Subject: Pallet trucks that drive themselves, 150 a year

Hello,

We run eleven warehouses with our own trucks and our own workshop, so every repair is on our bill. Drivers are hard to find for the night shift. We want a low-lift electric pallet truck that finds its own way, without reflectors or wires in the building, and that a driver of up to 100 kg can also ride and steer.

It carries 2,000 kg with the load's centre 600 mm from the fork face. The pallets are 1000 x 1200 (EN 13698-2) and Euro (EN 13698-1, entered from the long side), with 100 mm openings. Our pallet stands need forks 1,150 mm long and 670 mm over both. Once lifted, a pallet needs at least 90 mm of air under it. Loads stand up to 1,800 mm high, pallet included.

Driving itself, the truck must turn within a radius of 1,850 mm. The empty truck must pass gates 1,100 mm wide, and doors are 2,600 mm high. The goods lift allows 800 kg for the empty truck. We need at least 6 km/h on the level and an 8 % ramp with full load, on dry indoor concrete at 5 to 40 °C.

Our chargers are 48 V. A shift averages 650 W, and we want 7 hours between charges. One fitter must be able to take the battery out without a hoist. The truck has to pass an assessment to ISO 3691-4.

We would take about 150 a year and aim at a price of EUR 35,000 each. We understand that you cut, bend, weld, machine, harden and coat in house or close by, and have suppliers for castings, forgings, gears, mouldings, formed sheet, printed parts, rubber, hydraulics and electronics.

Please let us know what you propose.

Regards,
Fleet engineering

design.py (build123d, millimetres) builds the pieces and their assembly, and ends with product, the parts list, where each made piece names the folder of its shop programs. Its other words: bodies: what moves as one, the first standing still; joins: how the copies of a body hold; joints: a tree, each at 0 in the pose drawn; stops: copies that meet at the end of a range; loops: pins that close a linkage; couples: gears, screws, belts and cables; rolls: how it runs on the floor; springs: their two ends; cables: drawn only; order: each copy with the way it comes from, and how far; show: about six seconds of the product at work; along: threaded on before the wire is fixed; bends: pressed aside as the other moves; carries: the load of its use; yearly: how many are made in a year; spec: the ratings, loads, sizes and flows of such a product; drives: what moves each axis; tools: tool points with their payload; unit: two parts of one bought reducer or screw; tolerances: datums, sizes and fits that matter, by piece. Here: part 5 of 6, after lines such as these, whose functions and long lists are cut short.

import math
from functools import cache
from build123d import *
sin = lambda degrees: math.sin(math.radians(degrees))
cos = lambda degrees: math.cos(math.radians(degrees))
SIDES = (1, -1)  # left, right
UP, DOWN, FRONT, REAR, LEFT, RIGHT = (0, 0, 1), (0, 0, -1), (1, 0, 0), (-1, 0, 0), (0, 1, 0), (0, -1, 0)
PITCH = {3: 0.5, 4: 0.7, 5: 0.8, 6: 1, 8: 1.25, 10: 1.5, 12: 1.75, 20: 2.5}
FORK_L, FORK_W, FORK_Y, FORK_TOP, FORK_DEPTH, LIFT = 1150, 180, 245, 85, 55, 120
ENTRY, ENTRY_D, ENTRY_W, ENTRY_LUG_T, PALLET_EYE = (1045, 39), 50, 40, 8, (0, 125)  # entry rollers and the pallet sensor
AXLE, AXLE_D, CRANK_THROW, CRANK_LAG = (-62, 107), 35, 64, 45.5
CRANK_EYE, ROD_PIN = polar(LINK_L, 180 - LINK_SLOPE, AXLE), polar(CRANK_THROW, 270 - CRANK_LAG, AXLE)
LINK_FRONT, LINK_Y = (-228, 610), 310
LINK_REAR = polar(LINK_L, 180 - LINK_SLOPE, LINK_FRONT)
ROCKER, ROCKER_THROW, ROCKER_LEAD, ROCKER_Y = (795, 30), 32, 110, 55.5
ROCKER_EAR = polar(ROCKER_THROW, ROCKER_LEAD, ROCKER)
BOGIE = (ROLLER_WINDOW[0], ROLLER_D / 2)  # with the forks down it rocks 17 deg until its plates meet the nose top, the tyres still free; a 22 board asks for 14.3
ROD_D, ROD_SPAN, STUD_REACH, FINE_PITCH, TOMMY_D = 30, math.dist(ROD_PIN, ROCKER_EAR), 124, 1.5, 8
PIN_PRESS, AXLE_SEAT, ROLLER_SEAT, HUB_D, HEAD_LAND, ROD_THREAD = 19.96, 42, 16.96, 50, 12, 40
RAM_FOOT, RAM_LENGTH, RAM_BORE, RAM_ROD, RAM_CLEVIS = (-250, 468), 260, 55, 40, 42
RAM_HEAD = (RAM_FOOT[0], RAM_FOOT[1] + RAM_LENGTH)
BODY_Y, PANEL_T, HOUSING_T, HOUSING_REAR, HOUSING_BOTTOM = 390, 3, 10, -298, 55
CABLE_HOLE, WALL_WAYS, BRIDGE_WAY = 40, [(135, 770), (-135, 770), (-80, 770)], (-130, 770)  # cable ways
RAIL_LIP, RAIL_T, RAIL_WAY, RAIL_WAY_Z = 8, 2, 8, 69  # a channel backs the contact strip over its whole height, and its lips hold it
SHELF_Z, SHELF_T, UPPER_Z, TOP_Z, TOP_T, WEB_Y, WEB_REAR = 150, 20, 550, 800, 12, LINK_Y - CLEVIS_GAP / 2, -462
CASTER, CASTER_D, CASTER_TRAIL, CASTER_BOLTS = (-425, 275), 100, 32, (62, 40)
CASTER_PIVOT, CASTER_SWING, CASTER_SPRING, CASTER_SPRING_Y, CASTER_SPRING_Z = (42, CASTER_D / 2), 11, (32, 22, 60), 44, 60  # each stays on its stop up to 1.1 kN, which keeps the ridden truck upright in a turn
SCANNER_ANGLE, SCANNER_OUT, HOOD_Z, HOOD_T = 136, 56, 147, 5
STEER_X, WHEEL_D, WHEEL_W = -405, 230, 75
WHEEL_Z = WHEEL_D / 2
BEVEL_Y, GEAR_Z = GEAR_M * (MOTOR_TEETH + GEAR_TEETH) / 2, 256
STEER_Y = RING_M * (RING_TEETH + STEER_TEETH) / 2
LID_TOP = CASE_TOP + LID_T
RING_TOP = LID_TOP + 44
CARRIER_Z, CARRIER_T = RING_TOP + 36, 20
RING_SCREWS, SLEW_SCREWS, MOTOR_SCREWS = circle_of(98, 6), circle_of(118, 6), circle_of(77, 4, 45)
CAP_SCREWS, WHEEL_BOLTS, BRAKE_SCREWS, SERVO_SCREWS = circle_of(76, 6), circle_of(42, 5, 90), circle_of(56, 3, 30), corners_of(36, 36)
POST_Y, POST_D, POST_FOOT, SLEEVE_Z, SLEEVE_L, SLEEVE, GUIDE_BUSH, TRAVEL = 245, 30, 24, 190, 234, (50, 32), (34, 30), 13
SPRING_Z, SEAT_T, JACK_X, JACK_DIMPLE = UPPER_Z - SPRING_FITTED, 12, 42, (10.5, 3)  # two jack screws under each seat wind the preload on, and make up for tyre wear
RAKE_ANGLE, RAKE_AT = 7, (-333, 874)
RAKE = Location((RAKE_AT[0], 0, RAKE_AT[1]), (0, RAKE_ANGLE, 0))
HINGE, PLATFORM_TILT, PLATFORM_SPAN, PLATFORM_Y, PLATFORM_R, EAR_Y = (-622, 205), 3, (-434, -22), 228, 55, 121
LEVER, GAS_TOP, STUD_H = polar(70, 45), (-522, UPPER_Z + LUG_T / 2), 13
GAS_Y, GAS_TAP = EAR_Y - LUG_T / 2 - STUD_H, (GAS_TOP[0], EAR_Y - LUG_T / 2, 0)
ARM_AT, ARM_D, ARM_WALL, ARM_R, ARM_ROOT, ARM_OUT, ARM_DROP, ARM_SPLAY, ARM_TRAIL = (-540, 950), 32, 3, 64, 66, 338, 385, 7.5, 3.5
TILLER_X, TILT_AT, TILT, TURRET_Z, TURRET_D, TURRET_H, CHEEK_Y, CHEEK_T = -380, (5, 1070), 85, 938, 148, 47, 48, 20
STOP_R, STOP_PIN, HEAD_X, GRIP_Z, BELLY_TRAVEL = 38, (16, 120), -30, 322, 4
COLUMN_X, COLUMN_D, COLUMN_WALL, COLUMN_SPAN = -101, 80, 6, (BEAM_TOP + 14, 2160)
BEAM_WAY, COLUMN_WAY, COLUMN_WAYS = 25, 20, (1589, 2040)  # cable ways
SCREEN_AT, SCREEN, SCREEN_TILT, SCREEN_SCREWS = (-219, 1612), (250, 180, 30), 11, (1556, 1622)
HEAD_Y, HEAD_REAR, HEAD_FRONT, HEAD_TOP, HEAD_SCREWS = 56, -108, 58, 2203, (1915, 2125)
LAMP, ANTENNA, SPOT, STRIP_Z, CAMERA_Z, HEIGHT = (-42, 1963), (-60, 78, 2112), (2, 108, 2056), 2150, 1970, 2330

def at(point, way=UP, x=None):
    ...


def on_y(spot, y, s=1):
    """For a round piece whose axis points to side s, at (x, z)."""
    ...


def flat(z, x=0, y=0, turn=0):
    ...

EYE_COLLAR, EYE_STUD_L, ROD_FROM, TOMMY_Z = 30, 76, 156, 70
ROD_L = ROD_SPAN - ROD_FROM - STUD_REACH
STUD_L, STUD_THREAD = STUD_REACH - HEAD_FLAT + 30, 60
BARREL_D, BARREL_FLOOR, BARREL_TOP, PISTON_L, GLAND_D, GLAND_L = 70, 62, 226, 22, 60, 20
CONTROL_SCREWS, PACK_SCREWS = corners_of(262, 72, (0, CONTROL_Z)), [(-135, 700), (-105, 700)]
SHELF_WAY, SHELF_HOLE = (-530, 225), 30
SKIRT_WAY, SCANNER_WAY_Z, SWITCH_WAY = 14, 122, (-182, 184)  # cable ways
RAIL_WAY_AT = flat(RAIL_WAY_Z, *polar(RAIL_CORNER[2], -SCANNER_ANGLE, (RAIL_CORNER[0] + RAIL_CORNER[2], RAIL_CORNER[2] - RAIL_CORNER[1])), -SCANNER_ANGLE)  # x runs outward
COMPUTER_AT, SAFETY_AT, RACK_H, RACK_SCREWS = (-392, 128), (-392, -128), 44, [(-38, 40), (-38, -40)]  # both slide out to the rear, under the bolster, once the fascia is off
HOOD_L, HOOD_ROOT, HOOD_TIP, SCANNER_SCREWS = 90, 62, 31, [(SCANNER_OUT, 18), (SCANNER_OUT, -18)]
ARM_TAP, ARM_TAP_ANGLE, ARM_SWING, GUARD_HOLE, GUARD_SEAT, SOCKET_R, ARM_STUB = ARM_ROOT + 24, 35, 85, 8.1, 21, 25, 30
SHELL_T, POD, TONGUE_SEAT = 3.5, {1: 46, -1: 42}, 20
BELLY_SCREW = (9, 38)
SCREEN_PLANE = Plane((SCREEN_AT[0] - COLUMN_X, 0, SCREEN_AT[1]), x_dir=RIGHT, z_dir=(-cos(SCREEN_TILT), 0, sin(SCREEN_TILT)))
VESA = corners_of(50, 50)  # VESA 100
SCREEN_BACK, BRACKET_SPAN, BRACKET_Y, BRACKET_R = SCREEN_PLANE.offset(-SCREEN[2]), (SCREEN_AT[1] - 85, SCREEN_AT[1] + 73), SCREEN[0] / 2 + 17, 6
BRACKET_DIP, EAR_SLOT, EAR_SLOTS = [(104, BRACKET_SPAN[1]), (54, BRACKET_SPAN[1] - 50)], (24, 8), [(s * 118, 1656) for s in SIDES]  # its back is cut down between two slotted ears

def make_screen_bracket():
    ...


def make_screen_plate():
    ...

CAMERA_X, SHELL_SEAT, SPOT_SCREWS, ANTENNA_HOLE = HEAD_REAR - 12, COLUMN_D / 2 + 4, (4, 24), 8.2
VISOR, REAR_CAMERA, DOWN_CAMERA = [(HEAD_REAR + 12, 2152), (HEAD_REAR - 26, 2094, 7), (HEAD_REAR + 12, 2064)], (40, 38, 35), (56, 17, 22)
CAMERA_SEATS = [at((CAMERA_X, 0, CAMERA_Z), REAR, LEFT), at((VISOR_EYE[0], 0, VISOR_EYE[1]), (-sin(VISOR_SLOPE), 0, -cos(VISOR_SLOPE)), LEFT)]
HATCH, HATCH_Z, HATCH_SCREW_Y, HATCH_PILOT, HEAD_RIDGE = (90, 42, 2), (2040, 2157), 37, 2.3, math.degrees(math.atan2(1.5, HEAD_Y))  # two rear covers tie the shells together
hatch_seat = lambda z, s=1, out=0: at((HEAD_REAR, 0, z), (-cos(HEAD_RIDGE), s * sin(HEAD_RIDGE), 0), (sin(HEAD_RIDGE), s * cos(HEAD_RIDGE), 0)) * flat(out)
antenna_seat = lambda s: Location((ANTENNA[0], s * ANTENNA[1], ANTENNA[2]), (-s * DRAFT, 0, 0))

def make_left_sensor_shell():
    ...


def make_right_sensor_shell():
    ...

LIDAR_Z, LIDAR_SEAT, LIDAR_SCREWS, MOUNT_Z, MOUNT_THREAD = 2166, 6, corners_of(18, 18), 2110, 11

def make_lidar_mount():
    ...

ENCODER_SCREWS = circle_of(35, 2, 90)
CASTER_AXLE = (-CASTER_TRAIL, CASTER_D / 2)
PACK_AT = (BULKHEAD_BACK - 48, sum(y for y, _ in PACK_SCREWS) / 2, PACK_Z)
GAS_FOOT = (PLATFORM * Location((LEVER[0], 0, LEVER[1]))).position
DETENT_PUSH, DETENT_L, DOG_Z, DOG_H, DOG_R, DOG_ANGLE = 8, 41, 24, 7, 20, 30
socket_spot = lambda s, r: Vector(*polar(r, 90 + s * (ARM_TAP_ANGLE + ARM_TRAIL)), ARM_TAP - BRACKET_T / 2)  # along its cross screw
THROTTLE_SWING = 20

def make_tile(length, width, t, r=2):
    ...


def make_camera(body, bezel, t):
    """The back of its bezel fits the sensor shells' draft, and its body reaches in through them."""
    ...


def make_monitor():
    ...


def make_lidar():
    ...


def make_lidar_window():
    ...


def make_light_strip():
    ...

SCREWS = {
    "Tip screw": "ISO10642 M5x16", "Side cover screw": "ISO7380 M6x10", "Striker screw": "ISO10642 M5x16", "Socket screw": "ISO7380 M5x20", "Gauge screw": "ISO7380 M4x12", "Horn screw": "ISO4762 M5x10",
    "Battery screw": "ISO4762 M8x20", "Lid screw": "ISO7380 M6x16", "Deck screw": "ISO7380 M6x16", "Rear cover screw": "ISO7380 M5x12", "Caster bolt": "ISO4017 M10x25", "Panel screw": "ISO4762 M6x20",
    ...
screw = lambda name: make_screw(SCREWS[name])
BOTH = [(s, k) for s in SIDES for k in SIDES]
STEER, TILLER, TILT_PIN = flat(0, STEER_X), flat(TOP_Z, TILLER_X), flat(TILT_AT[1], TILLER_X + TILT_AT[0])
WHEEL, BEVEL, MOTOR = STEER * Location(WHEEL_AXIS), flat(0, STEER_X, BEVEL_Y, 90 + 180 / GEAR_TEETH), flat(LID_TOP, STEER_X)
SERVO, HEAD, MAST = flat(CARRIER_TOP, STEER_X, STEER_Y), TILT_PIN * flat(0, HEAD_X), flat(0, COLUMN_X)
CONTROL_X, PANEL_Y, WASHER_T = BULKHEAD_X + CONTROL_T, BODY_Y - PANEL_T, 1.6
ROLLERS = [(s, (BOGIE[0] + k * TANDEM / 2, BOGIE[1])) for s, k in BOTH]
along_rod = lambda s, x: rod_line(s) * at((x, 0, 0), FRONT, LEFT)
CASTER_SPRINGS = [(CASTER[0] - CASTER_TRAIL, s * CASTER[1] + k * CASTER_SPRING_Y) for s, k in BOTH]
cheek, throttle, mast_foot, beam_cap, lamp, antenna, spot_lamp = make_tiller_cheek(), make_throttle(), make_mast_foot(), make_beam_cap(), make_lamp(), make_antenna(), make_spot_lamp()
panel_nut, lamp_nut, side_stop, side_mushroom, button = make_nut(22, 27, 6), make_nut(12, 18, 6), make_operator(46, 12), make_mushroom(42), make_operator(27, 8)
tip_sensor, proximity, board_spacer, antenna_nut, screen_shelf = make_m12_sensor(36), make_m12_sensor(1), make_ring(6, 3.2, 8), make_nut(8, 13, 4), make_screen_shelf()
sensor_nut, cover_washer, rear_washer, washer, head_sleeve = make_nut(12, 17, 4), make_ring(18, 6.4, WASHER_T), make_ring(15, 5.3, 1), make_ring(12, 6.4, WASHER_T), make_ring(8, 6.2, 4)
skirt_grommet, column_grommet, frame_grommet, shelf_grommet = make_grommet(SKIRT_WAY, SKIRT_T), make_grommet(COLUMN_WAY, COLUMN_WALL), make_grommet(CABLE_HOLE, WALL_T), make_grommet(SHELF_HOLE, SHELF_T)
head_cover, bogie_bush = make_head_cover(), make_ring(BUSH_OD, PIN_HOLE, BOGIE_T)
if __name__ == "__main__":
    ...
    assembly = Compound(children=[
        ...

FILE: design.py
        *[MAST * at((-COLUMN_D / 2, 0, z), REAR) * column_grommet for z in COLUMN_WAYS],  # Column grommet
        MAST * make_screen_bracket(),  # Screen bracket-1
        *[MAST * flat(z + s * PANEL_T / 2) * screen_shelf for z, s in ((BRACKET_SPAN[0], -1), (BRACKET_DIP[1][1], 1))],  # Screen shelf
        MAST * Location(SCREEN_BACK.offset(-PANEL_T / 2)) * make_screen_plate(),  # Screen plate-1
        *[MAST * at((-COLUMN_D / 2 - PANEL_T, 0, z), REAR) * screw("Saddle screw") for z in SCREEN_SCREWS],  # Saddle screw
        MAST * Location(SCREEN_PLANE) * make_monitor(),  # Monitor-1
        MAST * Location(SCREEN_PLANE.offset(-2)) * make_tile(209, 131, 1.5),  # Monitor glass-1
        *[MAST * Location(SCREEN_PLANE) * at((*p, -SCREEN[2] - PANEL_T), DOWN) * screw("Monitor screw") for p in VESA],  # Monitor screw
        MAST * make_left_sensor_shell(),  # Left sensor shell-1
        MAST * make_right_sensor_shell(),  # Right sensor shell-1
        *[MAST * hatch_seat(z) * head_cover for z in HATCH_Z],  # Head cover
        *[MAST * hatch_seat(z, s, HATCH[2]) * flat(0, HATCH_SCREW_Y) * screw("Head cover screw") for z in HATCH_Z for s in SIDES],  # Head cover screw
        *[MAST * on_y((0, z), s * COLUMN_D / 2, s) * head_sleeve for s in SIDES for z in HEAD_SCREWS],  # Head sleeve
        *[MAST * on_y((0, z), s * SHELL_SEAT, s) * washer for s in SIDES for z in HEAD_SCREWS],  # Head washer
        *[MAST * on_y((0, z), s * (SHELL_SEAT + WASHER_T), s) * screw("Head screw") for s in SIDES for z in HEAD_SCREWS],  # Head screw
        MAST * make_lidar_mount(),  # Lidar mount-1
        MAST * flat(LIDAR_Z) * make_lidar(),  # Navigation lidar-1
        MAST * flat(LIDAR_Z) * make_lidar_window(),  # Lidar window-1
        *[MAST * at((*p, LIDAR_Z - LIDAR_SEAT), DOWN) * screw("Lidar screw") for p in LIDAR_SCREWS],  # Lidar screw
        *[MAST * on_y(LAMP, s * HEAD_Y, s) * lamp for s in SIDES],  # Warning lamp
        *[MAST * on_y(LAMP, s * (HEAD_Y - SHELL_T), -s) * lamp_nut for s in SIDES],  # Lamp nut
        *[MAST * antenna_seat(s) * antenna for s in SIDES],  # Antenna
        *[MAST * antenna_seat(s) * at((0, 0, -SHELL_T), DOWN) * antenna_nut for s in SIDES],  # Antenna nut
        *[MAST * flat(SPOT[2], SPOT[0], s * SPOT[1], 90 - 90 * s) * spot_lamp for s in SIDES],  # Spot lamp
        *[MAST * on_y((SPOT[0], SPOT[2] + z), s * (HEAD_Y - SHELL_T), -s) * washer for s in SIDES for z in SPOT_SCREWS],  # Spot washer
        *[MAST * on_y((SPOT[0], SPOT[2] + z), s * (HEAD_Y - SHELL_T - WASHER_T), -s) * screw("Spot screw") for s in SIDES for z in SPOT_SCREWS],  # Spot screw
        MAST * CAMERA_SEATS[0] * make_camera(REAR_CAMERA, (56, 52), 6),  # Obstacle camera-1
        MAST * CAMERA_SEATS[1] * make_camera(DOWN_CAMERA, (68, 24), 3),  # Downward camera-1
        MAST * flat(STRIP_Z) * make_light_strip(),  # Light strip-1
    ])

# ---------------------------------------------------------------- product
GREY, DARK, BLACK, BLUE, SILVER = "#565759 paint", "#3a3b3d paint", "#2c2d2f plastic", "#62aef0", "#d2d2d4 paint"
S355, S235, ALLOY, SHAFT, GEAR_STEEL, ALUMINIUM = "structural steel S355", "mild steel S235", "alloy steel 42CrMo4", "hardened shaft steel", "case-hardening steel 16MnCr5", "aluminium 6061-T6"
thread = lambda male, d, start, end, pitch=None: {"male": male, "d": d, "pitch": pitch or PITCH[d], "from": list(start), "to": list(end)}
taps = lambda d, points, z0, z1: [thread(False, d, (*p, z0), (*p, z1)) for p in points]
made = lambda names, material, finish, **more: {n: {"folder": n.lower().replace(" ", "_"), "material": material, "finish": finish, **more} for n in names.split(", ")}
bought = lambda what, grams, finish="steel", material="steel", **more: {"bought": what, "grams": grams, "finish": finish, "material": material, **more}
boxed = lambda what, grams, finish=BLACK, **more: bought(what, grams, finish, "ABS", **more)
clip = lambda size, grams: bought(f"circlip DIN 471, shaft {size}", grams, "blackened steel", "spring steel", flexible=True)
PANEL_THREAD, SENSOR_THREAD = [thread(True, 22, (0, 0, 0), (0, 0, -40), 1.5)], [thread(True, 12, (0, 0, 14), (0, 0, -16), 1)]
MOTOR_NAME = "traction motor, permanent magnet, 48 V 2.5 kW, 8 N m at 3000 rpm, 24 N m peak, 3600 rpm at most"
SERVO_NAME = "steering servo motor 48 V 400 W with absolute encoder and planetary gearbox 40:1, 48 N m"
BEVEL_NAME, BRAKE_NAME, SLEW_NAME = "spiral bevel reducer set 6:33, module 3.9", "two-stage spring-applied brake 48 V, 10 N m at once and 13 more after 1.2 s, with delay capacitor and bypass input", "sealed ball slewing ring bearing 176 x 256 x 36"
CASTER_NAME, ENCODER_NAME = "spring-loaded swivel castor, polyurethane, 100 x 40, 400 kg, two springs of 50 N/mm with 11 of preload", "two-channel hollow-shaft safety encoder 24 V"
ANGLE_NAME, THROTTLE_NAME, PLUG_NAME = "two-channel hollow-shaft angle encoder 24 V, CAN", "Hall throttle sensor with return spring and CAN tiller board", "battery connector 160 A 80 V, two poles, with handle"
LIDAR_NAME, MONITOR_NAME, DETENT_NAME = "3D navigation lidar 360 deg, 24 V 7 W", "touch screen 10 inch 24 V 8 W", "locking hinge 200 N m, 85 deg, sprung, push 8 to release, with position switch"
STOP_NAME, BELLY_NAME = "emergency stop button 22 mm, two break contacts", "plunger switch 24 V with return spring of 14 N, 1.5 to switch, 4.5 of travel"
IN_PLASTIC = "Lid, Deck, Rear cover, Head, Spot, Monitor, Scanner, Gauge, Belly, Unit, Horn, Encoder, Angle sensor, Board, Shroud, Tiller head, Lidar, Computer, Fascia, Control fuse"  # thread lock would crack what these screws clamp
LOCKS = {**{f"{name} screw": " nylon patch" for name in IN_PLASTIC.split(", ")}, **dict.fromkeys(("Shell screw", "Head cover screw", "Oil plug", "Socket screw", "Jack screw"), "")}
grommet = lambda hole, grams: bought(f"cable grommet for a {hole} hole", grams, "black rubber", "rubber EPDM")

pieces = {
    **made("Bulkhead, Seat doubler, Base plate, Caster shelf, Web, Spring shelf, Link stay, Top plate, Arm bracket, Cylinder seat, Crank lug, Hinge lug, Platform ear, Carrier plate, Carrier sleeve, Case lid", S355, DARK),
    **made("Fascia, Fascia lug, Finger guard, Battery keeper, Deck bracket, Lid bracket, Cover lug, Scanner hood, Hood gusset, Left side cover, Right side cover, Striker plate, Platform sole, Beam cap, Tip conduit", S235, GREY),
    **made("Skirt, Mast foot, Mast leg, Mast beam, Housing bridge", S355, GREY),
    **made("Front wall, Rear wall, Battery floor, Left housing side, Right housing side, Fork top, Left fork flank, Right fork flank, Nose top, Fork tip, Entry lug, Link lug, Cylinder lug", S355, GREY),
    **made("Crank plate, Crank hub, Upper link, Rod eye, Rod head, Rod gusset, Steering stop, Rocker arm, Rocker hub, Bogie plate, Tiller arm, Tiller hub, Droop stop", S355, "zinc steel"),
    **made("Bump stop", "TPU", "#d9a441 rubber"), **made("Spring seat", S355, "zinc steel"),
    **made("Push rod", S355, "zinc steel", threads=[thread(False, 20, (0, 0, ROD_L), (0, 0, ROD_L - ROD_THREAD)), thread(False, 20, (0, 0, 0), (0, 0, ROD_THREAD), FINE_PITCH)]),
    **made("Eye stud", S355, "zinc steel", threads=[thread(True, 20, (0, 0, EYE_STUD_L), (0, 0, EYE_COLLAR + 4), FINE_PITCH)]),

    **made("Rod stud", S355, "zinc steel", threads=[thread(True, 20, (0, 0, STUD_L), (0, 0, STUD_L - STUD_THREAD))]),
    **made("Pivot pin, Cylinder pin, Tilt pin, Rocker pin, Ear pin, Bogie pin, Roller axle, Wheel shaft, Tiller post, Ring gear", ALLOY, "steel"),
    **made("Cross axle, Hinge rod, Guide post", SHAFT, "steel"),
    **made("Motor pinion, First wheel, Steering pinion", GEAR_STEEL, "steel"),
    **made("Bearing spacer, Gear spacer, Post spacer, Pinion retainer", S355, "steel"), **made("Case cap", S355, DARK),
    **made("Cylinder barrel", S355, DARK, threads=[thread(False, 60, (0, 0, BARREL_TOP), (0, 0, BARREL_TOP - GLAND_L), 2)]),
    **made("Cylinder gland", "phosphor bronze", "bronze", threads=[thread(True, 60, (0, 0, BARREL_TOP - GLAND_L + 1), (0, 0, BARREL_TOP - 4), 2)]),
    **made("Piston rod", ALLOY, "chrome"),
    **made("Gear case", "ductile iron", DARK),
    **made("Drive spring", "spring steel", "red paint"),
    **made("Platform rim", S235, BLUE + " paint"),
    **made("Tread", "rubber NBR", "#66696d rubber"),
    **made("Guard tube", S355, SILVER),
    **made("Control panel", "aluminium 5052-H32", "aluminium"), **made("Head cover", "aluminium 5052-H32", GREY),
    **made("Tiller housing, Lidar mount, Column collar, Column", ALUMINIUM, "aluminium"),
    **made("Turret, Tiller cheek", ALUMINIUM, DARK),
    **made("Rear cover", "ABS", BLUE + " plastic"),
    **made("Deck, Battery lid", "ABS", "#3a3b3d plastic"),
    **made("Cup, Tiller shroud", "PA12", BLACK),
    **made("Tiller head front, Tiller head rear", "PA6-GF30", BLACK),
    **made("Left sensor shell, Right sensor shell", "ABS", "#4c4d4f plastic"),
    **made("Screen bracket, Screen shelf, Screen plate", "aluminium 5052-H32", GREY),
    **made("Pad shell", "foam", "#d2d2d4 rubber"),
    **made("Throttle", "PA12", "#f0a020 plastic"),
    **made("Belly button", "PA12", "#e8382c plastic"),
    **made("Pad cushion, Bolster", "foam", "#222426 rubber"),
    **made("Interface board", "FR4", "green"),
    **made("Bumper rail", S235, DARK), **made("Right mast leg", S355, GREY),
    **{name: {"bought": size + LOCKS.get(name, " thread lock")} for name, size in SCREWS.items()},
    **dict.fromkeys(("Tiller head washer", "Head washer", "Spot washer"), {"bought": "ISO7089 M6"}), "Socket nut": {"bought": "ISO7040 M5"}, "Hub set screw": {"bought": "ISO4026 M4x6 nylon patch"},
    "Rod lock nut": {"bought": "ISO4035 M20"}, "Jack nut": {"bought": "ISO4032 M10"}, "Lamp nut": {"bought": "ISO4035 M12"}, "Antenna nut": {"bought": "ISO4035 M8"}, "Cross pin": {"bought": "ISO2338 10x50"}, "Case dowel": {"bought": "ISO2338 8x20"},
    "Stop dowel": bought("hardened dowel ISO 8734 8x30", 12), "Tilt stop": {"bought": "ISO2338 16x120"},
    "Slotted nut": bought("slotted lock nut DIN 70852 M20x1.5", 21, threads=[thread(False, 20, (0, 0, 0), (0, 0, 6), FINE_PITCH)]), "Post washer": bought("washer ISO 7093 M8", 6),
    "Crown shim": bought("shim DIN 988 50x62, 0.1 to 1.5 as measured", 4), "Friction ring": bought("felt ring 72 x 90 x 2.5", 2, "grey felt", "felt"),
    "Roller bearing inner": {"bought": "BEARING 6204"}, "Roller bearing outer": {"bought": "BEARING 6204"}, "Roller spacer": bought("spacer ring 20 x 28 x 3", 7),
    "Tiller bearing inner": bought("ball bearing 6008-2RS", 70), "Tiller bearing outer": bought("ball bearing 6008-2RS", 120),
    "Wheel bearing cone": bought("taper roller bearing 30206", 160), "Wheel bearing cup": bought("taper roller bearing 30206", 70),
    **dict.fromkeys(("Cap bearing cone", "Pinion bearing cone"), bought("taper roller bearing 30205", 100)), **dict.fromkeys(("Cap bearing cup", "Pinion bearing cup"), bought("taper roller bearing 30205", 50)),
    "Bearing shim": bought("shim DIN 988 42x52, 0.1 to 1.5 as measured", 3), "Plug washer": bought("sealing washer DIN 7603 10x14x1", 0.6, "copper", "copper"),
    "Breather plug": bought("filler and breather plug M10", 15, threads=[thread(True, 10, (0, 0, 0), (0, 0, -12))]),
    "Slewing ring inner": bought(SLEW_NAME, 2700), "Slewing ring outer": bought(SLEW_NAME, 3500, threads=taps(8, SLEW_SCREWS, 36, 16)),
    "Circlip": clip(20, 1.3), "Steering circlip": clip(22, 1.5), "First wheel circlip": clip(25, 1.9), "Motor circlip": clip(16, 0.7), "Post circlip": clip(40, 6),
    "Steering key": bought("key DIN 6885 A 6x6x20", 5), "Motor key": bought("key DIN 6885 A 5x5x20", 4), "Crown key": bought("key DIN 6885 A 8x7x70", 30), "Brake key": bought("key DIN 6885 A 5x5x14", 3), "First wheel key": bought("key DIN 6885 A 8x7x22", 9),
    "Rear cover washer": bought("washer ISO 7093 M5", 1.2, "blackened steel"), "Lid washer": bought("washer ISO 7093 M6", 2.8, "blackened steel"), "Deck washer": bought("washer ISO 7093 M6", 2.8, "blackened steel"),
    "Skirt grommet": grommet(SKIRT_WAY, 1), "Flank grommet": grommet(SKIRT_WAY, 1.5), "Column grommet": grommet(COLUMN_WAY, 1.5), "Floor grommet": grommet(COLUMN_WAY, 2.5), "Beam grommet": grommet(BEAM_WAY, 1.5),
    "Rail grommet": grommet(RAIL_WAY, 0.3), "Shelf grommet": grommet(SHELF_HOLE, 5), "Frame grommet": grommet(CABLE_HOLE, 6), "Cable clip": bought("lined P-clip for a 10 cable", 8), "Head sleeve": bought("spacer 6.2 x 8 x 4", 0.6),
    "Shaft washer": bought("washer ISO 7093 M10", 12), "Board spacer": bought("spacer 3.2 x 6 x 8", 1, "white plastic", "PA6"),
    "Pivot bush": bought("PTFE-lined wrapped bronze bush 20x23x25", 20, "bronze", "bronze"), **dict.fromkeys(("Platform bush", "Rocker bush"), bought("PTFE-lined wrapped bronze bush 20x23x15", 12, "bronze", "bronze")),
    "Bogie bush": bought("PTFE-lined wrapped bronze bush 20x23x10", 8, "bronze", "bronze"),
    "Guide bush": bought("PTFE-lined wrapped bronze bush 30x34x30", 50, "bronze", "bronze"), "Axle bush": bought("self-lubricating flanged bronze bush 35x42x16", 85, "bronze", "bronze"),
    "Shaft seal": bought("radial shaft seal 38x52x7 NBR", 12, "black rubber", "rubber NBR"), "Piston seal": bought("piston seal 55x45x5.5 NBR", 5, "black rubber", "rubber NBR"),
    "Guide ring": bought("split piston guide ring 55x52x4", 2, "brown plastic", "PTFE", flexible=True), "Rod wiper": bought("rod wiper 40x48x5 polyurethane", 3, "blue plastic", "TPU"),
    "Hose elbow": bought("hydraulic elbow M14x1.5 with face seal and burst valve, 250 bar", 70, threads=[thread(True, 14, (0, 0, 0), (0, 0, -10), 1.5)]),
    "Power pack": bought("hydraulic power pack 48 V 1.2 kW, relief valve set to 115 bar, with pump contactor, tank, check valve, 24 V lowering valve and pressure sensor", 10500, "aluminium", "aluminium",
                         threads=[thread(False, 8, (48, y - PACK_AT[1], 0), (32, y - PACK_AT[1], 0)) for y, _ in PACK_SCREWS]),
    "Load roller": bought("load roller 84 x 70, polyurethane on steel core", 1050, "#f1eeb0 plastic"), "Entry roller": bought("entry roller 50 x 40, bore 20, polyamide", 75, "white plastic", "PA6"),
    "Drive wheel": bought("drive wheel 230 x 75, polyurethane on iron", 7500, "#d9c27a plastic", "cast iron"),
    "Caster plate": bought(CASTER_NAME, 1100), "Caster fork": bought(CASTER_NAME, 900), "Caster arm": bought(CASTER_NAME, 500), "Caster wheel": bought(CASTER_NAME, 900, "#d9c27a plastic"),
    "Caster spring": bought(CASTER_NAME, 90, material="spring steel"),
    "Crown wheel": bought(BEVEL_NAME, 1700), "Bevel pinion": bought(BEVEL_NAME, 450),
    "Traction motor stator": bought(MOTOR_NAME, 11500, DARK, threads=taps(6, BRAKE_SCREWS, 230, 214)), "Traction motor rotor": bought(MOTOR_NAME, 5500),
    "Brake": bought(BRAKE_NAME, 2800, threads=taps(4, ENCODER_SCREWS, 50, 38)), "Brake disc": bought(BRAKE_NAME, 300),
    "Traction encoder": boxed(ENCODER_NAME, 150), "Traction encoder hub": bought(ENCODER_NAME, 60, threads=[thread(False, 4, (-14, 0, 29), (-7.5, 0, 29))]),
    "Steering servo": bought(SERVO_NAME, 4600, DARK), "Steering servo output": bought(SERVO_NAME, 400),
    "Battery": bought("lithium iron phosphate battery 48 V 120 Ah with protection board, thermistors, contactor, CAN and a wake input for the charger's 12 V", 72000, DARK),
    "Traction controller": bought("traction motor controller 48 V 200 A with precharge, safe torque off, brake and contactor outputs", 2300, "aluminium", "aluminium"),
    "Steering controller": bought("steering motor controller 48 V 30 A with safe torque off", 800, "aluminium", "aluminium"),
    "Main contactor": boxed("main contactor 48 V 200 A, 24 V coil", 550), "Main fuse": boxed("fuse 160 A 80 V in holder", 150), "Fuse box": boxed("fuse box 80 V with negative bar: 50 A, 30 A, 10 A and 5 A", 220),
    "Control fuse": boxed("fuse 15 A 80 V in holder", 40),
    "Charge contactor": boxed("charge contactor 48 V 125 A, 12 V coil", 450), "Charge fuse": boxed("fuse 125 A 80 V in holder", 150), "Battery socket": boxed(PLUG_NAME, 150, "#6a6c6e plastic"), "Battery plug": boxed(PLUG_NAME, 200, "#6a6c6e plastic"),
    "Computer": bought("industrial computer 24 V 30 W", 1100, "aluminium", "aluminium", threads=taps(5, RACK_SCREWS, 0, 10)),
    "Safety controller": boxed("safety controller 24 V 6 W, PL d, with speed monitor and relay outputs", 450, "yellow plastic", threads=taps(5, RACK_SCREWS, 0, 10)),
    "Converter": bought("isolated DC converter 48 V to 24 V 300 W with remote on", 600, "aluminium", "aluminium"), "Network switch": boxed("Ethernet switch with Wi-Fi and 5G radio 24 V 8 W", 350),
    "Safety scanner": boxed("safety laser scanner 270 deg 24 V 4 W", 200, threads=taps(4, [(0, y) for _, y in SCANNER_SCREWS], 0, -10)),
    "Bumper strip": bought("safety contact strip 22 x 26, EPDM", 950, "#1e1f20 rubber", "rubber EPDM"), "Presence mat": bought("safety switching mat 24 V, 5 thick, cut to shape", 1000, "#1e1f20 rubber", "rubber NBR"),
    "Proximity switch": bought("inductive proximity switch M12x1 24 V, make and break outputs", 25, threads=SENSOR_THREAD), "Tip sensor": bought("photoelectric sensor M12x1 24 V", 35, threads=SENSOR_THREAD),
    "Pallet sensor": bought("photoelectric sensor M12x1 24 V with background suppression, set to 10 off the fork face", 25, threads=SENSOR_THREAD), "Tilt switch": bought("inductive safety switch M12x1 24 V, range 3 on all metals, long nose", 35, threads=SENSOR_THREAD),
    "Tooth sensor": bought("two-channel gear tooth sensor M12x1 24 V", 35, threads=SENSOR_THREAD),
    "Side stop button": boxed(STOP_NAME + ", 40 head", 40, "yellow plastic", threads=PANEL_THREAD), "Side stop button head": boxed(STOP_NAME + ", 40 head", 15, "red plastic"),
    "Deck stop button": boxed(STOP_NAME + ", 60 head", 45, "yellow plastic", threads=PANEL_THREAD), "Deck stop button head": boxed(STOP_NAME + ", 60 head", 25, "red plastic"),
    "Deck button": bought("push button 22 mm 24 V", 40, "chrome", threads=PANEL_THREAD), "Mode key switch": bought("key switch 22 mm 60 V 6 A, four poles: off, manual, automatic", 70, "chrome", threads=PANEL_THREAD),
    "Panel nut": bought("panel nut M22x1.5", 8, threads=[thread(False, 22, (0, 0, 0), (0, 0, 6), 1.5)]),
    **dict.fromkeys(("Sensor nut", "Tip sensor nut"), bought("lock nut M12x1", 4, threads=[thread(False, 12, (0, 0, 0), (0, 0, 4), 1)])),
    "Charge socket": boxed("charging socket 48 V 100 A with flap, pilot contacts and 12 V auxiliary contacts", 450, "#4c4d4f plastic"), "Battery gauge": boxed("battery gauge 24 V, CAN", 60), "Horn": boxed("voice horn 24 V 10 W", 250),
    "Ball stud": bought("ball stud DIN 71803 C10 M8", 12, threads=[thread(True, 8, (0, 0, 0), (0, 0, -10))]), "Gas spring": bought("gas spring 8/18, stroke 120, 200 N, damped", 210, "blackened steel"),
    "Left detent hinge": bought(DETENT_NAME + ", left", 500), "Left detent socket": bought(DETENT_NAME + ", left", 400, threads=[thread(False, 8, socket_spot(1, -ARM_D / 2), socket_spot(1, -SOCKET_R))]),
    "Right detent hinge": bought(DETENT_NAME + ", right", 500), "Right detent socket": bought(DETENT_NAME + ", right", 400, threads=[thread(False, 8, socket_spot(-1, -ARM_D / 2), socket_spot(-1, -SOCKET_R))]),
    "Tiller angle sensor": boxed(ANGLE_NAME, 120), "Tiller angle sensor hub": bought(ANGLE_NAME, 60, threads=[thread(False, 4, (-24, 0, 22), (-17.5, 0, 22))]),
    "Tiller spring": bought("torsion spring 4.5 x 46, 6.5 coils, 30 deg preload", 115, material="spring steel"),
    "Throttle sensor": boxed(THROTTLE_NAME, 50), "Throttle shaft": bought(THROTTLE_NAME, 55),
    "Belly switch": boxed(BELLY_NAME, 8), "Belly switch plunger": bought(BELLY_NAME, 15, threads=[thread(False, 4, (5, 0, BELLY_SCREW[1]), (-5, 0, BELLY_SCREW[1]))]),
    "Lift key": boxed("rocker key, lift and lower, 24 V", 12, "#b4b6b8 plastic"), "Tiller display": boxed("status display 24 V", 8, "#1420d0 plastic"), "Horn button": bought("horn push switch 24 V", 20, "chrome"),
    "Monitor": boxed(MONITOR_NAME, 1000, "#5c5d5f plastic", threads=taps(4, VESA, -SCREEN[2], 10 - SCREEN[2])), "Monitor glass": bought(MONITOR_NAME, 110, "#101011 plastic", "glass"),
    "Navigation lidar": bought(LIDAR_NAME, 235, DARK, "aluminium", threads=taps(3, LIDAR_SCREWS, 0, 8)), "Lidar window": bought(LIDAR_NAME, 30, "#2a2244 plastic", "PC"),
    "Warning lamp": boxed("LED warning lamp 24 V 2 W", 50, "#f5dc10 plastic", threads=[thread(True, 12, (0, 0, 0), (0, 0, -11))]),
    "Antenna": boxed("whip antenna, Wi-Fi and 5G", 35, "#dedee0 plastic", threads=[thread(True, 8, (0, 0, 0), (0, 0, -12))]),
    "Spot lamp": bought("LED line lamp 24 V 5 W with bracket", 230, DARK, "aluminium", threads=[thread(False, 6, (0, HEAD_Y - SPOT[1], z), (0, HEAD_Y - SPOT[1] + 12, z)) for z in SPOT_SCREWS]),
    "Obstacle camera": boxed("3D obstacle camera 24 V 3 W", 90, "#4c4d4f plastic"), "Downward camera": boxed("3D floor camera 24 V 3 W", 45, "#101011 plastic"),
    "Light strip": bought("LED light strip 24 V 2 W", 8, "#30e0e0 plastic", "PVC"),
}

n = lambda name, *numbers: [f"{name}-{k}" for k in numbers]
every = lambda name, count, first=1: n(name, *range(first, first + count))
one = lambda names: [f"{name}-1" for name in names.split(", ")]
HANDS = ((1, "left", 1), (2, "right", -1))
twin = lambda name, k: n(name, 2 * k - 1, 2 * k)

bodies = {
    "drive frame": ["Bulkhead-1"],
    "carrier": [*one("Carrier plate, Steering servo, Slewing ring outer, Tooth sensor"), "Sensor nut-4", *every("Carrier sleeve", 2), *every("Guide bush", 4), *every("Bump stop", 2), *every("Servo screw", 4), *every("Slewing screw", 6),
                *every("Spring seat", 2), *every("Jack screw", 4), *every("Jack nut", 4)],
    "steering pinion": one("Steering servo output, Steering pinion, Steering key, Steering circlip"),
    "drive unit": [*one("Gear case, Case lid, Case cap, Oil plug, Breather plug, Pinion retainer, Steering stop, Steering stop screw, Shaft seal, Wheel bearing cup, Cap bearing cup, Ring gear, Slewing ring inner, Traction motor stator, Brake, Traction encoder, Crown shim"), *every("Case screw", 6), *every("Case dowel", 2),
                   *every("Cap screw", 6), *every("Plug washer", 2), *every("Bearing shim", 3), *every("Retainer screw", 3), *every("Ring screw", 5), *every("Pinion bearing cup", 2), *every("Motor screw", 4), *every("Brake screw", 3), *every("Encoder screw", 2)],
    "drive wheel": [*one("Drive wheel, Wheel shaft, Wheel bearing cone, Cap bearing cone, Crown wheel, Crown key, Shaft washer, Shaft screw"), *every("Wheel bolt", 5)],
    "bevel shaft": [*one("Bevel pinion, Bearing spacer, Gear spacer, First wheel, First wheel key, First wheel circlip"), *every("Pinion bearing cone", 2)],
    "traction rotor": one("Traction motor rotor, Motor pinion, Motor key, Motor circlip, Brake disc, Brake key, Traction encoder hub, Hub set screw"),
    "barrel": one("Cylinder barrel, Cylinder gland, Rod wiper, Hose elbow"),
    "piston": one("Piston rod, Piston seal, Guide ring"),
    "load frame": [*one("Front wall, Rear wall, Housing bridge, Floor grommet, Battery floor, Left housing side, Right housing side, Battery, Left side cover, Right side cover, Mode key switch, Charge socket, Striker plate, Striker screw, Battery gauge, Horn, Battery lid"),
                   *one("Battery socket, Battery plug, Main fuse, Charge fuse, Charge contactor, Pallet sensor"), "Sensor nut-5", *every("Unit screw", 8, 15),
                   *(c for name in "Fork top, Nose top, Left fork flank, Right fork flank, Fork tip, Tip sensor, Tip sensor nut, Cylinder lug, Side stop button, Side stop button head, Socket screw, Gauge screw, Horn screw, Lid washer, Lid screw, Rocker pin, Tip conduit, Flank grommet, Cable clip, Clip screw, Socket nut, Battery screw, Battery keeper".split(", ") for c in every(name, 2)),
                   *(c for name in "Link lug, Axle bush, Entry lug, Keeper screw".split(", ") for c in every(name, 4)), *every("Tip screw", 8), *every("Side cover screw", 6), *every("Panel nut", 3),
                   *every("Lid bracket", 2), *every("Frame grommet", 4, 12), *n("Pivot pin", 5, 6, 9, 10), "Cylinder pin-2", *n("Circlip", 5, 6, 10, 14, 15)],
    "cranks": ["Cross axle-1", *every("Crank plate", 4), *every("Crank hub", 2), *every("Cross pin", 2), *every("Pivot pin", 4), *every("Circlip", 4)],
    "platform": [*one("Platform rim, Platform sole, Presence mat, Tread"), *every("Platform ear", 2), *every("Platform bush", 2), *every("Ball stud", 2)],
    "turret": [*one("Turret, Tiller post, Post spacer, Post circlip, Tiller angle sensor hub, Tilt stop, Tilt pin"), "Hub set screw-2", "Stop dowel-3", "Circlip-12", *every("Tiller bearing inner", 2), *every("Turret screw", 4), *every("Tiller cheek", 2)],
    "tiller": [*one("Tiller arm, Tiller hub, Tiller shroud, Shroud screw, Tiller head front, Tiller head rear, Throttle sensor, Belly switch, Lift key, Tiller display, Horn button, Tilt switch"), "Stop dowel-4", "Sensor nut-6",
               *n("Pivot bush", 9, 10), *every("Tiller head washer", 2), *every("Tiller head screw", 2), *every("Shell screw", 6)],
    "belly button": one("Belly button, Belly switch plunger, Belly screw"),
    "throttle": ["Throttle shaft-1", *every("Throttle", 2)],
}
swing = lambda lift: math.degrees(math.asin((lift + ROCKER[1] - BOGIE[1]) / math.dist(ROCKER, BOGIE)) - math.atan2(ROCKER[1] - BOGIE[1], BOGIE[0] - ROCKER[0]))
xyz = lambda spot, y=0: [spot[0], y, spot[1]]
hinge = lambda name, on, moves, point, axis=LEFT, **more: {"name": name, "type": "hinge", "on": on, "moves": moves, "at": list(point), "axis": list(axis), **more}
joints = [
    {"name": "suspension", "type": "slide", "on": "drive frame", "moves": "carrier", "at": [STEER_X, 0, CARRIER_Z], "axis": list(UP), "range": [-TRAVEL, TRAVEL]},
    hinge("steering", "carrier", "drive unit", (STEER_X, 0, RING_TOP), UP, range=[-90, 90]),
    hinge("steering pinion", "carrier", "steering pinion", (STEER_X, STEER_Y, RING_TOP), UP),
    hinge("traction", "drive unit", "drive wheel", (STEER_X, 0, WHEEL_Z)),
    hinge("bevel shaft", "drive unit", "bevel shaft", (STEER_X, BEVEL_Y, GEAR_Z), UP),
    hinge("traction rotor", "drive unit", "traction rotor", (STEER_X, 0, LID_TOP), UP),
    hinge("cylinder foot", "drive frame", "barrel", xyz(RAM_FOOT)),
    {"name": "lift", "type": "slide", "on": "barrel", "moves": "piston", "at": xyz(RAM_HEAD), "axis": list(UP), "range": [0, LIFT]},
    hinge("cylinder head", "piston", "load frame", xyz(RAM_HEAD)),
    hinge("cranks", "load frame", "cranks", xyz(AXLE)),
    hinge("platform", "drive frame", "platform", xyz(HINGE), range=[0, 90 - PLATFORM_TILT], holds_by="hand"),  # its weight keeps it down and the gas springs keep it up
    hinge("tiller swivel", "drive frame", "turret", (TILLER_X, 0, TURRET_Z), UP, range=[-90, 90], holds_by=one("Friction ring, Tiller post")),
    hinge("tiller tilt", "turret", "tiller", TILT_PIN.position, RIGHT, range=[0, TILT]),
    hinge("throttle", "tiller", "throttle", (HEAD * flat(GRIP_Z)).position, range=[-THROTTLE_SWING, THROTTLE_SWING], holds_by=one("Throttle sensor, Throttle shaft")),  # the unit's own spring centres it
    {"name": "belly button", "type": "slide", "on": "tiller", "moves": "belly button", "at": list((HEAD * flat(GRIP_Z + 20)).position), "axis": list(UP), "range": [-BELLY_TRAVEL, 0],
     "holds_by": one("Belly switch, Belly switch plunger")},  # the unit's own spring holds it up
]
loops = [{"between": ["cranks", "drive frame"], "at": xyz(CRANK_EYE), "axis": list(LEFT)}]
stops = [{"joint": "suspension", "at": -TRAVEL, "between": one("Carrier sleeve, Droop stop")}, {"joint": "suspension", "at": TRAVEL, "between": one("Carrier plate, Bulkhead")},
         {"joint": "lift", "at": 0, "between": one("Piston rod, Cylinder barrel")}, {"joint": "lift", "at": LIFT, "between": one("Piston rod, Cylinder gland")},
         {"joint": "platform", "at": 0, "between": one("Platform ear, Skirt")}, {"joint": "platform", "at": 90 - PLATFORM_TILT, "between": one("Platform ear, Skirt")},
         {"joint": "tiller swivel", "at": 90, "between": n("Stop dowel", 3, 1)}, {"joint": "tiller swivel", "at": -90, "between": n("Stop dowel", 3, 2)},
         *({"joint": "tiller tilt", "at": a, "between": one("Tiller arm, Tilt stop")} for a in (0, TILT)),
         {"joint": "belly button", "at": 0, "between": one("Belly switch plunger, Belly switch")}, {"joint": "belly button", "at": -BELLY_TRAVEL, "between": one("Belly button, Tiller head rear")},
         *({"joint": "throttle", "at": s * THROTTLE_SWING, "between": one("Throttle shaft, Throttle sensor")} for s in SIDES)]
springs = [{"copy": "Tiller spring-1", "from": ["turret", list((TILT_PIN * Location((-STOP_PIN[0] / 2 - 2.25, 41.75, -STOP_R))).position)], "to": ["tiller", list((TILT_PIN * Location((-6.25, 12.25, STOP_R))).position)]}]
wheels = [["traction", "Drive wheel-1"]]
for k, hand, s in HANDS:
    detent_pair = one(f"{hand.title()} detent hinge, {hand.title()} detent socket")
    bodies |= {
        f"{hand} link": [f"Upper link-{k}", *n("Pivot bush", 4 + k, 6 + k)],
        f"{hand} rod": [*(f"{name}-{k}" for name in ("Push rod", "Rod eye", "Eye stud", "Slotted nut", "Rod lock nut", "Rod stud", "Rod head", "Pivot bush")), *twin("Rocker bush", 2 + k), *twin("Rod gusset", k)],
        f"{hand} rocker": [*twin("Rocker arm", k), f"Rocker hub-{k}", f"Ear pin-{k}", *twin("Bogie pin", k), *every("Bogie screw", 6, 6 * k - 5), *twin("Rocker bush", k), *every("Circlip", 2, 14 + 2 * k)],
        f"{hand} bogie": [*twin("Bogie plate", k), *twin("Bogie bush", k), *twin("Roller axle", k), *every("Roller bearing inner", 4, 4 * k - 3), *every("Roller spacer", 4, 4 * k - 3)],
        f"{hand} caster": [f"Caster fork-{k}"], f"{hand} caster arm": [f"Caster arm-{k}"], f"{hand} caster wheel": [f"Caster wheel-{k}"], f"{hand} entry roller": [f"Entry roller-{k}"],
        f"{hand} guard arm": [*(f"{name}-{k}" for name in ("Guard tube", "Guard screw", "Pad shell", "Pad cushion")), detent_pair[1]]}
    joints += [hinge(f"{hand} link", "load frame", f"{hand} link", xyz(LINK_FRONT, s * LINK_Y)), hinge(f"{hand} rod", "cranks", f"{hand} rod", xyz(ROD_PIN, s * FORK_Y)),
               hinge(f"{hand} rocker", "load frame", f"{hand} rocker", xyz(ROCKER, s * FORK_Y)),
               hinge(f"{hand} bogie", f"{hand} rocker", f"{hand} bogie", xyz(BOGIE, s * FORK_Y), after={"lift": LIFT}),  # it follows the floor; with the forks raised nothing else stops it
               hinge(f"{hand} caster", "drive frame", f"{hand} caster", (CASTER[0], s * CASTER[1], SHELF_Z), UP),
               hinge(f"{hand} caster arm", f"{hand} caster", f"{hand} caster arm", (CASTER[0] + CASTER_PIVOT[0], s * CASTER[1], CASTER_PIVOT[1]), range=[0, CASTER_SWING]),
               hinge(f"{hand} caster wheel", f"{hand} caster arm", f"{hand} caster wheel", (CASTER[0] + CASTER_AXLE[0], s * CASTER[1], CASTER_AXLE[1])),
               hinge(f"{hand} entry roller", "load frame", f"{hand} entry roller", xyz(ENTRY, s * FORK_Y)),
               {**hinge(f"{hand} guard arm", "drive frame", f"{hand} guard arm", xyz(ARM_AT, s * ARM_ROOT), holds_by=detent_pair, after={f"{hand} guard arm.slide": -s * DETENT_PUSH}),
                "type": "turn-slide", "range": {"slide": sorted((0, -s * DETENT_PUSH)), "turn": [0, ARM_SWING]}}]
    loops += [{"between": [f"{hand} link", "drive frame"], "at": xyz(LINK_REAR, s * LINK_Y), "axis": list(LEFT)}, {"between": [f"{hand} rod", f"{hand} rocker"], "at": xyz(ROCKER_EAR, s * FORK_Y), "axis": list(LEFT)}]
    stops += [{"joint": f"{hand} guard arm.{way}", "at": a, "between": detent_pair} for way, end in (("turn", ARM_SWING), ("slide", -s * DETENT_PUSH)) for a in (0, end)]
    stops += [{"joint": f"{hand} caster arm", "at": a, "between": [f"Caster arm-{k}", f"Caster fork-{k}"]} for a in (0, CASTER_SWING)]
    springs += [{"copy": copy, "from": [f"{hand} caster arm", [*p, CASTER_SPRING_Z]], "to": [f"{hand} caster", [*p, CASTER_SPRING_Z + CASTER_SPRING[2]]]} for copy, p in zip(twin("Caster spring", k), CASTER_SPRINGS[2 * k - 2:])]
    springs += [{"copy": f"Drive spring-{k}", "from": ["carrier", [STEER_X, s * POST_Y, SPRING_Z]], "to": ["drive frame", [STEER_X, s * POST_Y, UPPER_Z]]},
                {"copy": f"Gas spring-{k}", "from": ["platform", [GAS_FOOT.X, s * GAS_Y, GAS_FOOT.Z]], "to": ["drive frame", xyz(GAS_TOP, s * GAS_Y)]}]
    wheels.append([f"{hand} caster wheel", f"Caster wheel-{k}"])
    for r, end in ((2 * k - 1, "front"), (2 * k, "rear")):
        name = f"{hand} {end} roller"
        bodies[name] = [f"Load roller-{r}", *twin("Roller bearing outer", r)]
        joints.append(hinge(name, f"{hand} bogie", name, xyz(ROLLERS[r - 1][1], s * FORK_Y)))
        wheels.append([name, f"Load roller-{r}"])

# Steel is MAG fillet-welded, aluminium TIG-welded.
join = lambda how, host, copies: [[copy, host, how] for copy in copies]
flanks = lambda k: [f"Left fork flank-{k}", f"Right fork flank-{k}"]
FLANKS, LEGS = flanks(1) + flanks(2), one("Mast leg, Right mast leg")
joins = [
    *join("weld", "Bulkhead-1", [*one("Skirt, Base plate, Top plate, Seat doubler"), *(c for name in ("Caster shelf", "Web", "Spring shelf", "Link stay", "Cylinder seat", "Crank lug") for c in every(name, 2)), *every("Deck bracket", 3)]),
    *join("weld", "Skirt-1", ["Base plate-1", *every("Caster shelf", 2), *every("Hinge lug", 2), *every("Cover lug", 4), *every("Scanner hood", 2), *every("Hood gusset", 4), *every("Finger guard", 2)]),
    *join("weld", "Top plate-1", ["Arm bracket-1", *every("Fascia lug", 2), *every("Web", 2)]),
    *join("weld", "Front wall-1", [*one("Battery floor, Housing bridge, Left housing side, Right housing side"), *every("Fork top", 2), *FLANKS, *every("Lid bracket", 2)]),
    *join("weld", "Rear wall-1", [*one("Battery floor, Housing bridge, Left housing side, Right housing side"), *every("Link lug", 4), *every("Cylinder lug", 2)]), *join("weld", "Battery floor-1", FLANKS + every("Battery keeper", 2)),
    *join("weld", "Carrier plate-1", every("Carrier sleeve", 2)), *join("weld", "Platform rim-1", ["Platform sole-1", *every("Platform ear", 2)]), *join("weld", "Turret-1", every("Tiller cheek", 2)),
    *join("weld", "Mast beam-1", [*LEGS, *every("Beam cap", 2)]), ["Tiller hub-1", "Tiller arm-1", "weld"], ["Column-1", "Column collar-1", "glue"],
    ["Bumper rail-1", "Base plate-1", "weld"], ["Bumper strip-1", "Bumper rail-1", "glue"], ["Rail grommet-1", "Bumper rail-1", "press"],
    *join("glue", "Presence mat-1", one("Tread, Platform sole")), ["Friction ring-1", "Tiller housing-1", "glue"], ["Cup-1", "Deck-1", "glue"], ["Bolster-1", "Arm bracket-1", "glue"],
    *join("glue", "Left sensor shell-1", one("Obstacle camera, Downward camera, Light strip")), *join("weld", "Screen bracket-1", ["Screen plate-1", *every("Screen shelf", 2)]),
    *join("glue", "Throttle sensor-1", one("Tiller head front, Belly switch")), *join("glue", "Tiller head rear-1", one("Lift key, Tiller display, Horn button")),
    *join("glue", "Throttle shaft-1", every("Throttle", 2)), ["Rod wiper-1", "Cylinder gland-1", "press"],
    *join("press", "Gear case-1", [*one("Shaft seal, Wheel bearing cup"), *every("Pinion bearing cup", 2), *every("Case dowel", 2)]), ["Cap bearing cup-1", "Case cap-1", "press"],
    *join("press", "Wheel shaft-1", one("Wheel bearing cone, Cap bearing cone")), *join("press", "Bevel pinion-1", every("Pinion bearing cone", 2)), ["Brake disc-1", "Traction motor rotor-1", "press"],
    *join("press", "Tiller housing-1", [*every("Tiller bearing outer", 2), *every("Stop dowel", 2)]), ["Stop dowel-3", "Tiller post-1", "press"],
    *join("press", "Skirt-1", every("Skirt grommet", 3)), *join("press", "Column-1", every("Column grommet", 2)), *join("press", "Bulkhead-1", every("Frame grommet", 7)), *join("press", "Top plate-1", every("Frame grommet", 4, 8)),
    *join("press", "Rear wall-1", every("Frame grommet", 3, 12)), ["Frame grommet-15", "Housing bridge-1", "press"], ["Floor grommet-1", "Battery floor-1", "press"], ["Beam grommet-1", "Mast beam-1", "press"],
    ["Flank grommet-1", "Right fork flank-1", "press"], ["Flank grommet-2", "Left fork flank-2", "press"],
    ["Stop dowel-4", "Tiller arm-1", "press"], *join("press", "Tiller hub-1", n("Pivot bush", 9, 10)), *([a, b, "press"] for a, b in zip(every("Axle bush", 4), FLANKS)),
]
for k, hand, s in HANDS:
    joins += [
        *join("weld", f"Web-{k}", [f"Caster shelf-{k}", f"Spring shelf-{k}"]), *join("weld", f"Scanner hood-{k}", twin("Hood gusset", k)), [LEGS[k - 1], f"Mast foot-{k}", "weld"],
        *join("weld", f"Fork top-{k}", [*flanks(k), f"Nose top-{k}"]), *join("weld", f"Nose top-{k}", flanks(k)), *join("weld", f"Fork tip-{k}", twin("Entry lug", k)),
        *join("weld", f"Crank hub-{k}", twin("Crank plate", k)), *join("weld", f"Rocker hub-{k}", twin("Rocker arm", k)), [f"Rod eye-{k}", f"Eye stud-{k}", "weld"], [f"Rod stud-{k}", f"Rod head-{k}", "weld"],
        *(pair for host in (f"Rod head-{k}", f"Rod stud-{k}") for pair in join("weld", host, twin("Rod gusset", k))), [f"Tip conduit-{k}", f"Fork top-{k}", "weld"], [f"Shelf grommet-{k}", f"Caster shelf-{k}", "press"],
        [f"Cross pin-{k}", f"Crank hub-{k}", "press"], [f"Pivot bush-{k}", f"Rod eye-{k}", "press"], [f"Pivot bush-{2 + k}", f"Crank lug-{k}", "press"], *join("press", f"Upper link-{k}", n("Pivot bush", 4 + k, 6 + k)),
        *join("press", f"Rocker hub-{k}", twin("Rocker bush", k)), *join("press", f"Rod head-{k}", twin("Rocker bush", 2 + k)), *([f"Rocker pin-{k}", c, "press"] for c in flanks(k)),
        *([f"Ear pin-{k}", c, "press"] for c in twin("Rocker arm", k)), *([a, b, "press"] for a, b in zip(twin("Bogie bush", k), twin("Bogie plate", k))),
        *([a, b, "press"] for a in twin("Roller axle", k) for b in twin("Bogie plate", k)), *join("press", f"Carrier sleeve-{k}", n("Guide bush", k, 2 + k)),
        [f"Platform bush-{k}", f"Platform ear-{k}", "press"], ["Tilt stop-1", f"Tiller cheek-{k}", "press"], *join("glue", f"Pad shell-{k}", [f"Pad cushion-{k}", f"Guard tube-{k}"]),
        *([f"Spring seat-{k}", c, "rests"] for c in twin("Jack screw", k)), [f"Bump stop-{k}", f"Spring seat-{k}", "rests"], [f"Droop stop-{k}", f"Caster shelf-{k}", "rests"]]
for r in range(1, 5):
    joins += join("press", f"Load roller-{r}", twin("Roller bearing outer", r))


def put(copies, way=None, travel=0, *more):
    """One step of assembly; further (way, travel) pairs make a path outward from the place."""
    step, legs = {"put": [copies] if isinstance(copies, str) else copies}, [(way, travel), *zip(more[::2], more[1::2])]
    if more:
        return {**step, "path": [[round(v * far, 2) for v in leg] for leg, far in legs]}
    return {**step, "from": list(way), "travel": travel} if way else step


group = lambda name, *steps: {"group": name, "steps": list(steps)}
way_of = lambda place, s=1: [round(s * v, 5) for v in Plane(place).z_dir]
RAKE_UP, RAKE_REAR = way_of(RAKE), [-cos(RAKE_ANGLE), 0, sin(RAKE_ANGLE)]
out, hands = lambda s: (0, s, 0), lambda steps: [step for k, hand, s in HANDS for step in steps(k, hand, s)]
bearing, taper = lambda name, k: [f"{name} inner-{k}", f"{name} outer-{k}"], lambda name, k: [f"{name} cone-{k}", f"{name} cup-{k}"]


def linkage(k, hand, s):
    along = way_of(along_rod(s, 0))
    rollers = [group(f"roller {r}", put(f"Load roller-{r}"), put(bearing("Roller bearing", 2 * r - 1), LEFT, 30), put(f"Roller axle-{r}", RIGHT, 100), put(bearing("Roller bearing", 2 * r), RIGHT, 40),
                     put(f"Roller spacer-{2 * r - 1}", LEFT, 30), put(f"Roller spacer-{2 * r}", RIGHT, 30)) for r in (2 * k - 1, 2 * k)]
    return [*rollers, group(f"{hand} bogie", put(f"Bogie plate-{2 * k}"), put(f"@roller {2 * k - 1}", LEFT, 30), put(f"@roller {2 * k}", LEFT, 30), put(f"Bogie plate-{2 * k - 1}", LEFT, 30),
                            put(f"Bogie bush-{2 * k - 1}", LEFT, 30), put(f"Bogie bush-{2 * k}", RIGHT, 30)),
            group(f"{hand} rod head", put(f"Rod head-{k}"), put(f"Rod stud-{k}", [-v for v in along], 30), put(twin("Rod gusset", k), [-v for v in along], 130),
                  put(f"Rocker bush-{3 + 2 * k}", LEFT, 40), put(f"Rocker bush-{4 + 2 * k}", RIGHT, 40), put(f"Rod lock nut-{k}", [-v for v in along], 60)),
            group(f"{hand} rod eye", put(f"Rod eye-{k}"), put(f"Eye stud-{k}", along, 30), put(f"Pivot bush-{k}", LEFT, 40), put(f"Slotted nut-{k}", along, 60)),
            group(f"{hand} rod", put(f"Push rod-{k}"), put(f"@{hand} rod eye", [-v for v in along], 60), put(f"@{hand} rod head", along, 60)),
            group(f"{hand} crank", put(f"Crank hub-{k}"), put(f"Crank plate-{2 * k - 1}", LEFT, 80), put(f"Crank plate-{2 * k}", RIGHT, 80)),
            group(f"{hand} linkage", put(f"Rocker hub-{k}"), put(f"Rocker arm-{2 * k - 1}", LEFT, 50), put(f"Rocker arm-{2 * k}", RIGHT, 50), put(f"Rocker bush-{2 * k - 1}", LEFT, 40), put(f"Rocker bush-{2 * k}", RIGHT, 40),
                  put(f"@{hand} bogie", FRONT, 150), put(f"Bogie pin-{2 * k - 1}", LEFT, 50), put(f"Bogie pin-{2 * k}", RIGHT, 50),
                  put(every("Bogie screw", 3, 6 * k - 5), LEFT, 40), put(every("Bogie screw", 3, 6 * k - 2), RIGHT, 40), put(f"@{hand} rod", UP, 80), put(f"Ear pin-{k}", LEFT, 150),
                  put(f"Circlip-{14 + 2 * k}", out(-s), 40), put(f"Circlip-{15 + 2 * k}", out(s), 40), put(f"@{hand} crank", UP, 100), put(f"Pivot pin-{k}", out(s), 120), put(f"Circlip-{k}", out(-s), 70))]


order = [
    put("Base plate-1"), put("Bulkhead-1", UP, 60), put("Seat doubler-1", REAR, 40), put("Skirt-1", REAR, 400),
    *hands(lambda k, hand, s: [put(f"Caster shelf-{k}", UP, 800), put(f"Web-{k}", UP, 750), put(f"Spring shelf-{k}", REAR, 300), put(f"Link stay-{k}", REAR, 300), put(f"Cylinder seat-{k}", FRONT, 60), put(f"Crank lug-{k}", FRONT, 60), put(f"Hinge lug-{k}", REAR, 150)]),
    put("Top plate-1", UP, 130), put(every("Fascia lug", 2), UP, 120), put("Arm bracket-1", UP, 120), put(every("Deck bracket", 3), FRONT, 60), put(every("Finger guard", 2), FRONT, 60),
    put(every("Cover lug", 4), RAKE_REAR, 350),
    *hands(lambda k, hand, s: [put(twin("Hood gusset", k), (cos(SCANNER_ANGLE), s * sin(SCANNER_ANGLE), 0), 200), put(f"Scanner hood-{k}", (cos(SCANNER_ANGLE), s * sin(SCANNER_ANGLE), 0), 200)]),

    put("Bumper rail-1", DOWN, 100), put("Rail grommet-1", way_of(RAIL_WAY_AT * at((0, 0, 0), REAR)), 10, UP, 30, (cos(SCANNER_ANGLE), -sin(SCANNER_ANGLE), 0), 100),
    *hands(lambda k, hand, s: [put(f"Pivot bush-{2 + k}", out(s), 260), put([f"Caster plate-{k}", f"Caster fork-{k}", f"Caster arm-{k}", *twin("Caster spring", k), f"Caster wheel-{k}"], DOWN, 200)]), put(every("Caster bolt", 8), DOWN, 200),
    put(every("Frame grommet", 7), REAR, 300), put(every("Shelf grommet", 2), UP, 170, REAR, 300),
    group("tiller bearing", put("Tiller housing-1"), put(bearing("Tiller bearing", 1), DOWN, 40), put("Post spacer-1", UP, 120), put(bearing("Tiller bearing", 2), UP, 40), put(every("Stop dowel", 2), UP, 30), put("Friction ring-1", UP, 30), put("Tiller post-1", UP, 200), put("Stop dowel-3", FRONT, 40), put("Post circlip-1", DOWN, 60)),
    put("@tiller bearing", UP, 250), put(every("Tiller housing screw", 4), DOWN, 40, REAR, 300), put(one("Tiller angle sensor, Tiller angle sensor hub"), DOWN, 50, REAR, 300), put(every("Angle sensor screw", 2), DOWN, 50, REAR, 300), put("Hub set screw-2", REAR, 300),
    put(every("Droop stop", 2), UP, 150, REAR, 300),
    *(group(f"jack {j}", put(f"Jack screw-{j}"), put(f"Jack nut-{j}", UP, 80)) for j in range(1, 5)),
    group("carrier", put("Carrier plate-1"), put(every("Carrier sleeve", 2), UP, 250), put(n("Guide bush", 1, 2), DOWN, 50), put(n("Guide bush", 3, 4), UP, 50)),
    put("@carrier", REAR, 70, UP, 115, REAR, 400), *(put(f"@jack {j + 1}", DOWN, 50, out(-s), 70, REAR, 300) for j, (s, _) in enumerate(BOTH)), put(every("Spring seat", 2), UP, 10, REAR, 300),
    put([*every("Drive spring", 2), *every("Bump stop", 2)], REAR, 300),  # they go in slack, and the jack screws are wound up afterwards
    put(every("Guide post", 2), UP, 850), *(put(every(name, 2), UP, 30, REAR, 300) for name in ("Post washer", "Post screw")), put(every("Frame grommet", 4, 8), UP, 200),
    *(put(name, RIGHT, 50, REAR, 300) for name in one("Proximity switch, Sensor nut")), *(put(name, LEFT, 20, REAR, 300) for name in ("Proximity switch-3", "Sensor nut-3")),
    put(one("Converter, Network switch"), REAR, 300), put(n("Unit screw", 9, 10), RIGHT, 60, REAR, 300), put(n("Unit screw", 11, 12), LEFT, 60, REAR, 300), put("Fuse box-1", REAR, 60, UP, 40, REAR, 300), put(n("Unit screw", 13, 14), REAR, 300),
    put(every("Board spacer", 4), REAR, 300), put("Interface board-1", REAR, 300), put(every("Board screw", 4), REAR, 300),
    group("steering servo", put(one("Steering servo, Steering servo output")), put("Steering key-1", RIGHT, 60), put("Steering pinion-1", DOWN, 50), put("Steering circlip-1", DOWN, 30)),
    put("@steering servo", UP, 90, RIGHT, STEER_Y, REAR, 300), put(every("Servo screw", 4), UP, 250, REAR, 300),
    group("bevel shaft", put("Bevel pinion-1"), put(taper("Pinion bearing", 1), UP, 120), put("Bearing spacer-1", UP, 110), put(taper("Pinion bearing", 2), UP, 80), put("Gear spacer-1", UP, 60),
          put("First wheel key-1", way_of(BEVEL * at((0, 0, 0), FRONT)), 40)),
    group("traction motor", put(one("Traction motor stator, Traction motor rotor")), put(one("Motor key, Brake key"), LEFT, 110), put("Motor pinion-1", DOWN, 50), put("Motor circlip-1", DOWN, 30)),
    group("case cap", put("Case cap-1"), put("Bearing shim-1", RIGHT, 40), put("Cap bearing cup-1", RIGHT, 40)),  # the cup is pressed in with the cap's back on the anvil
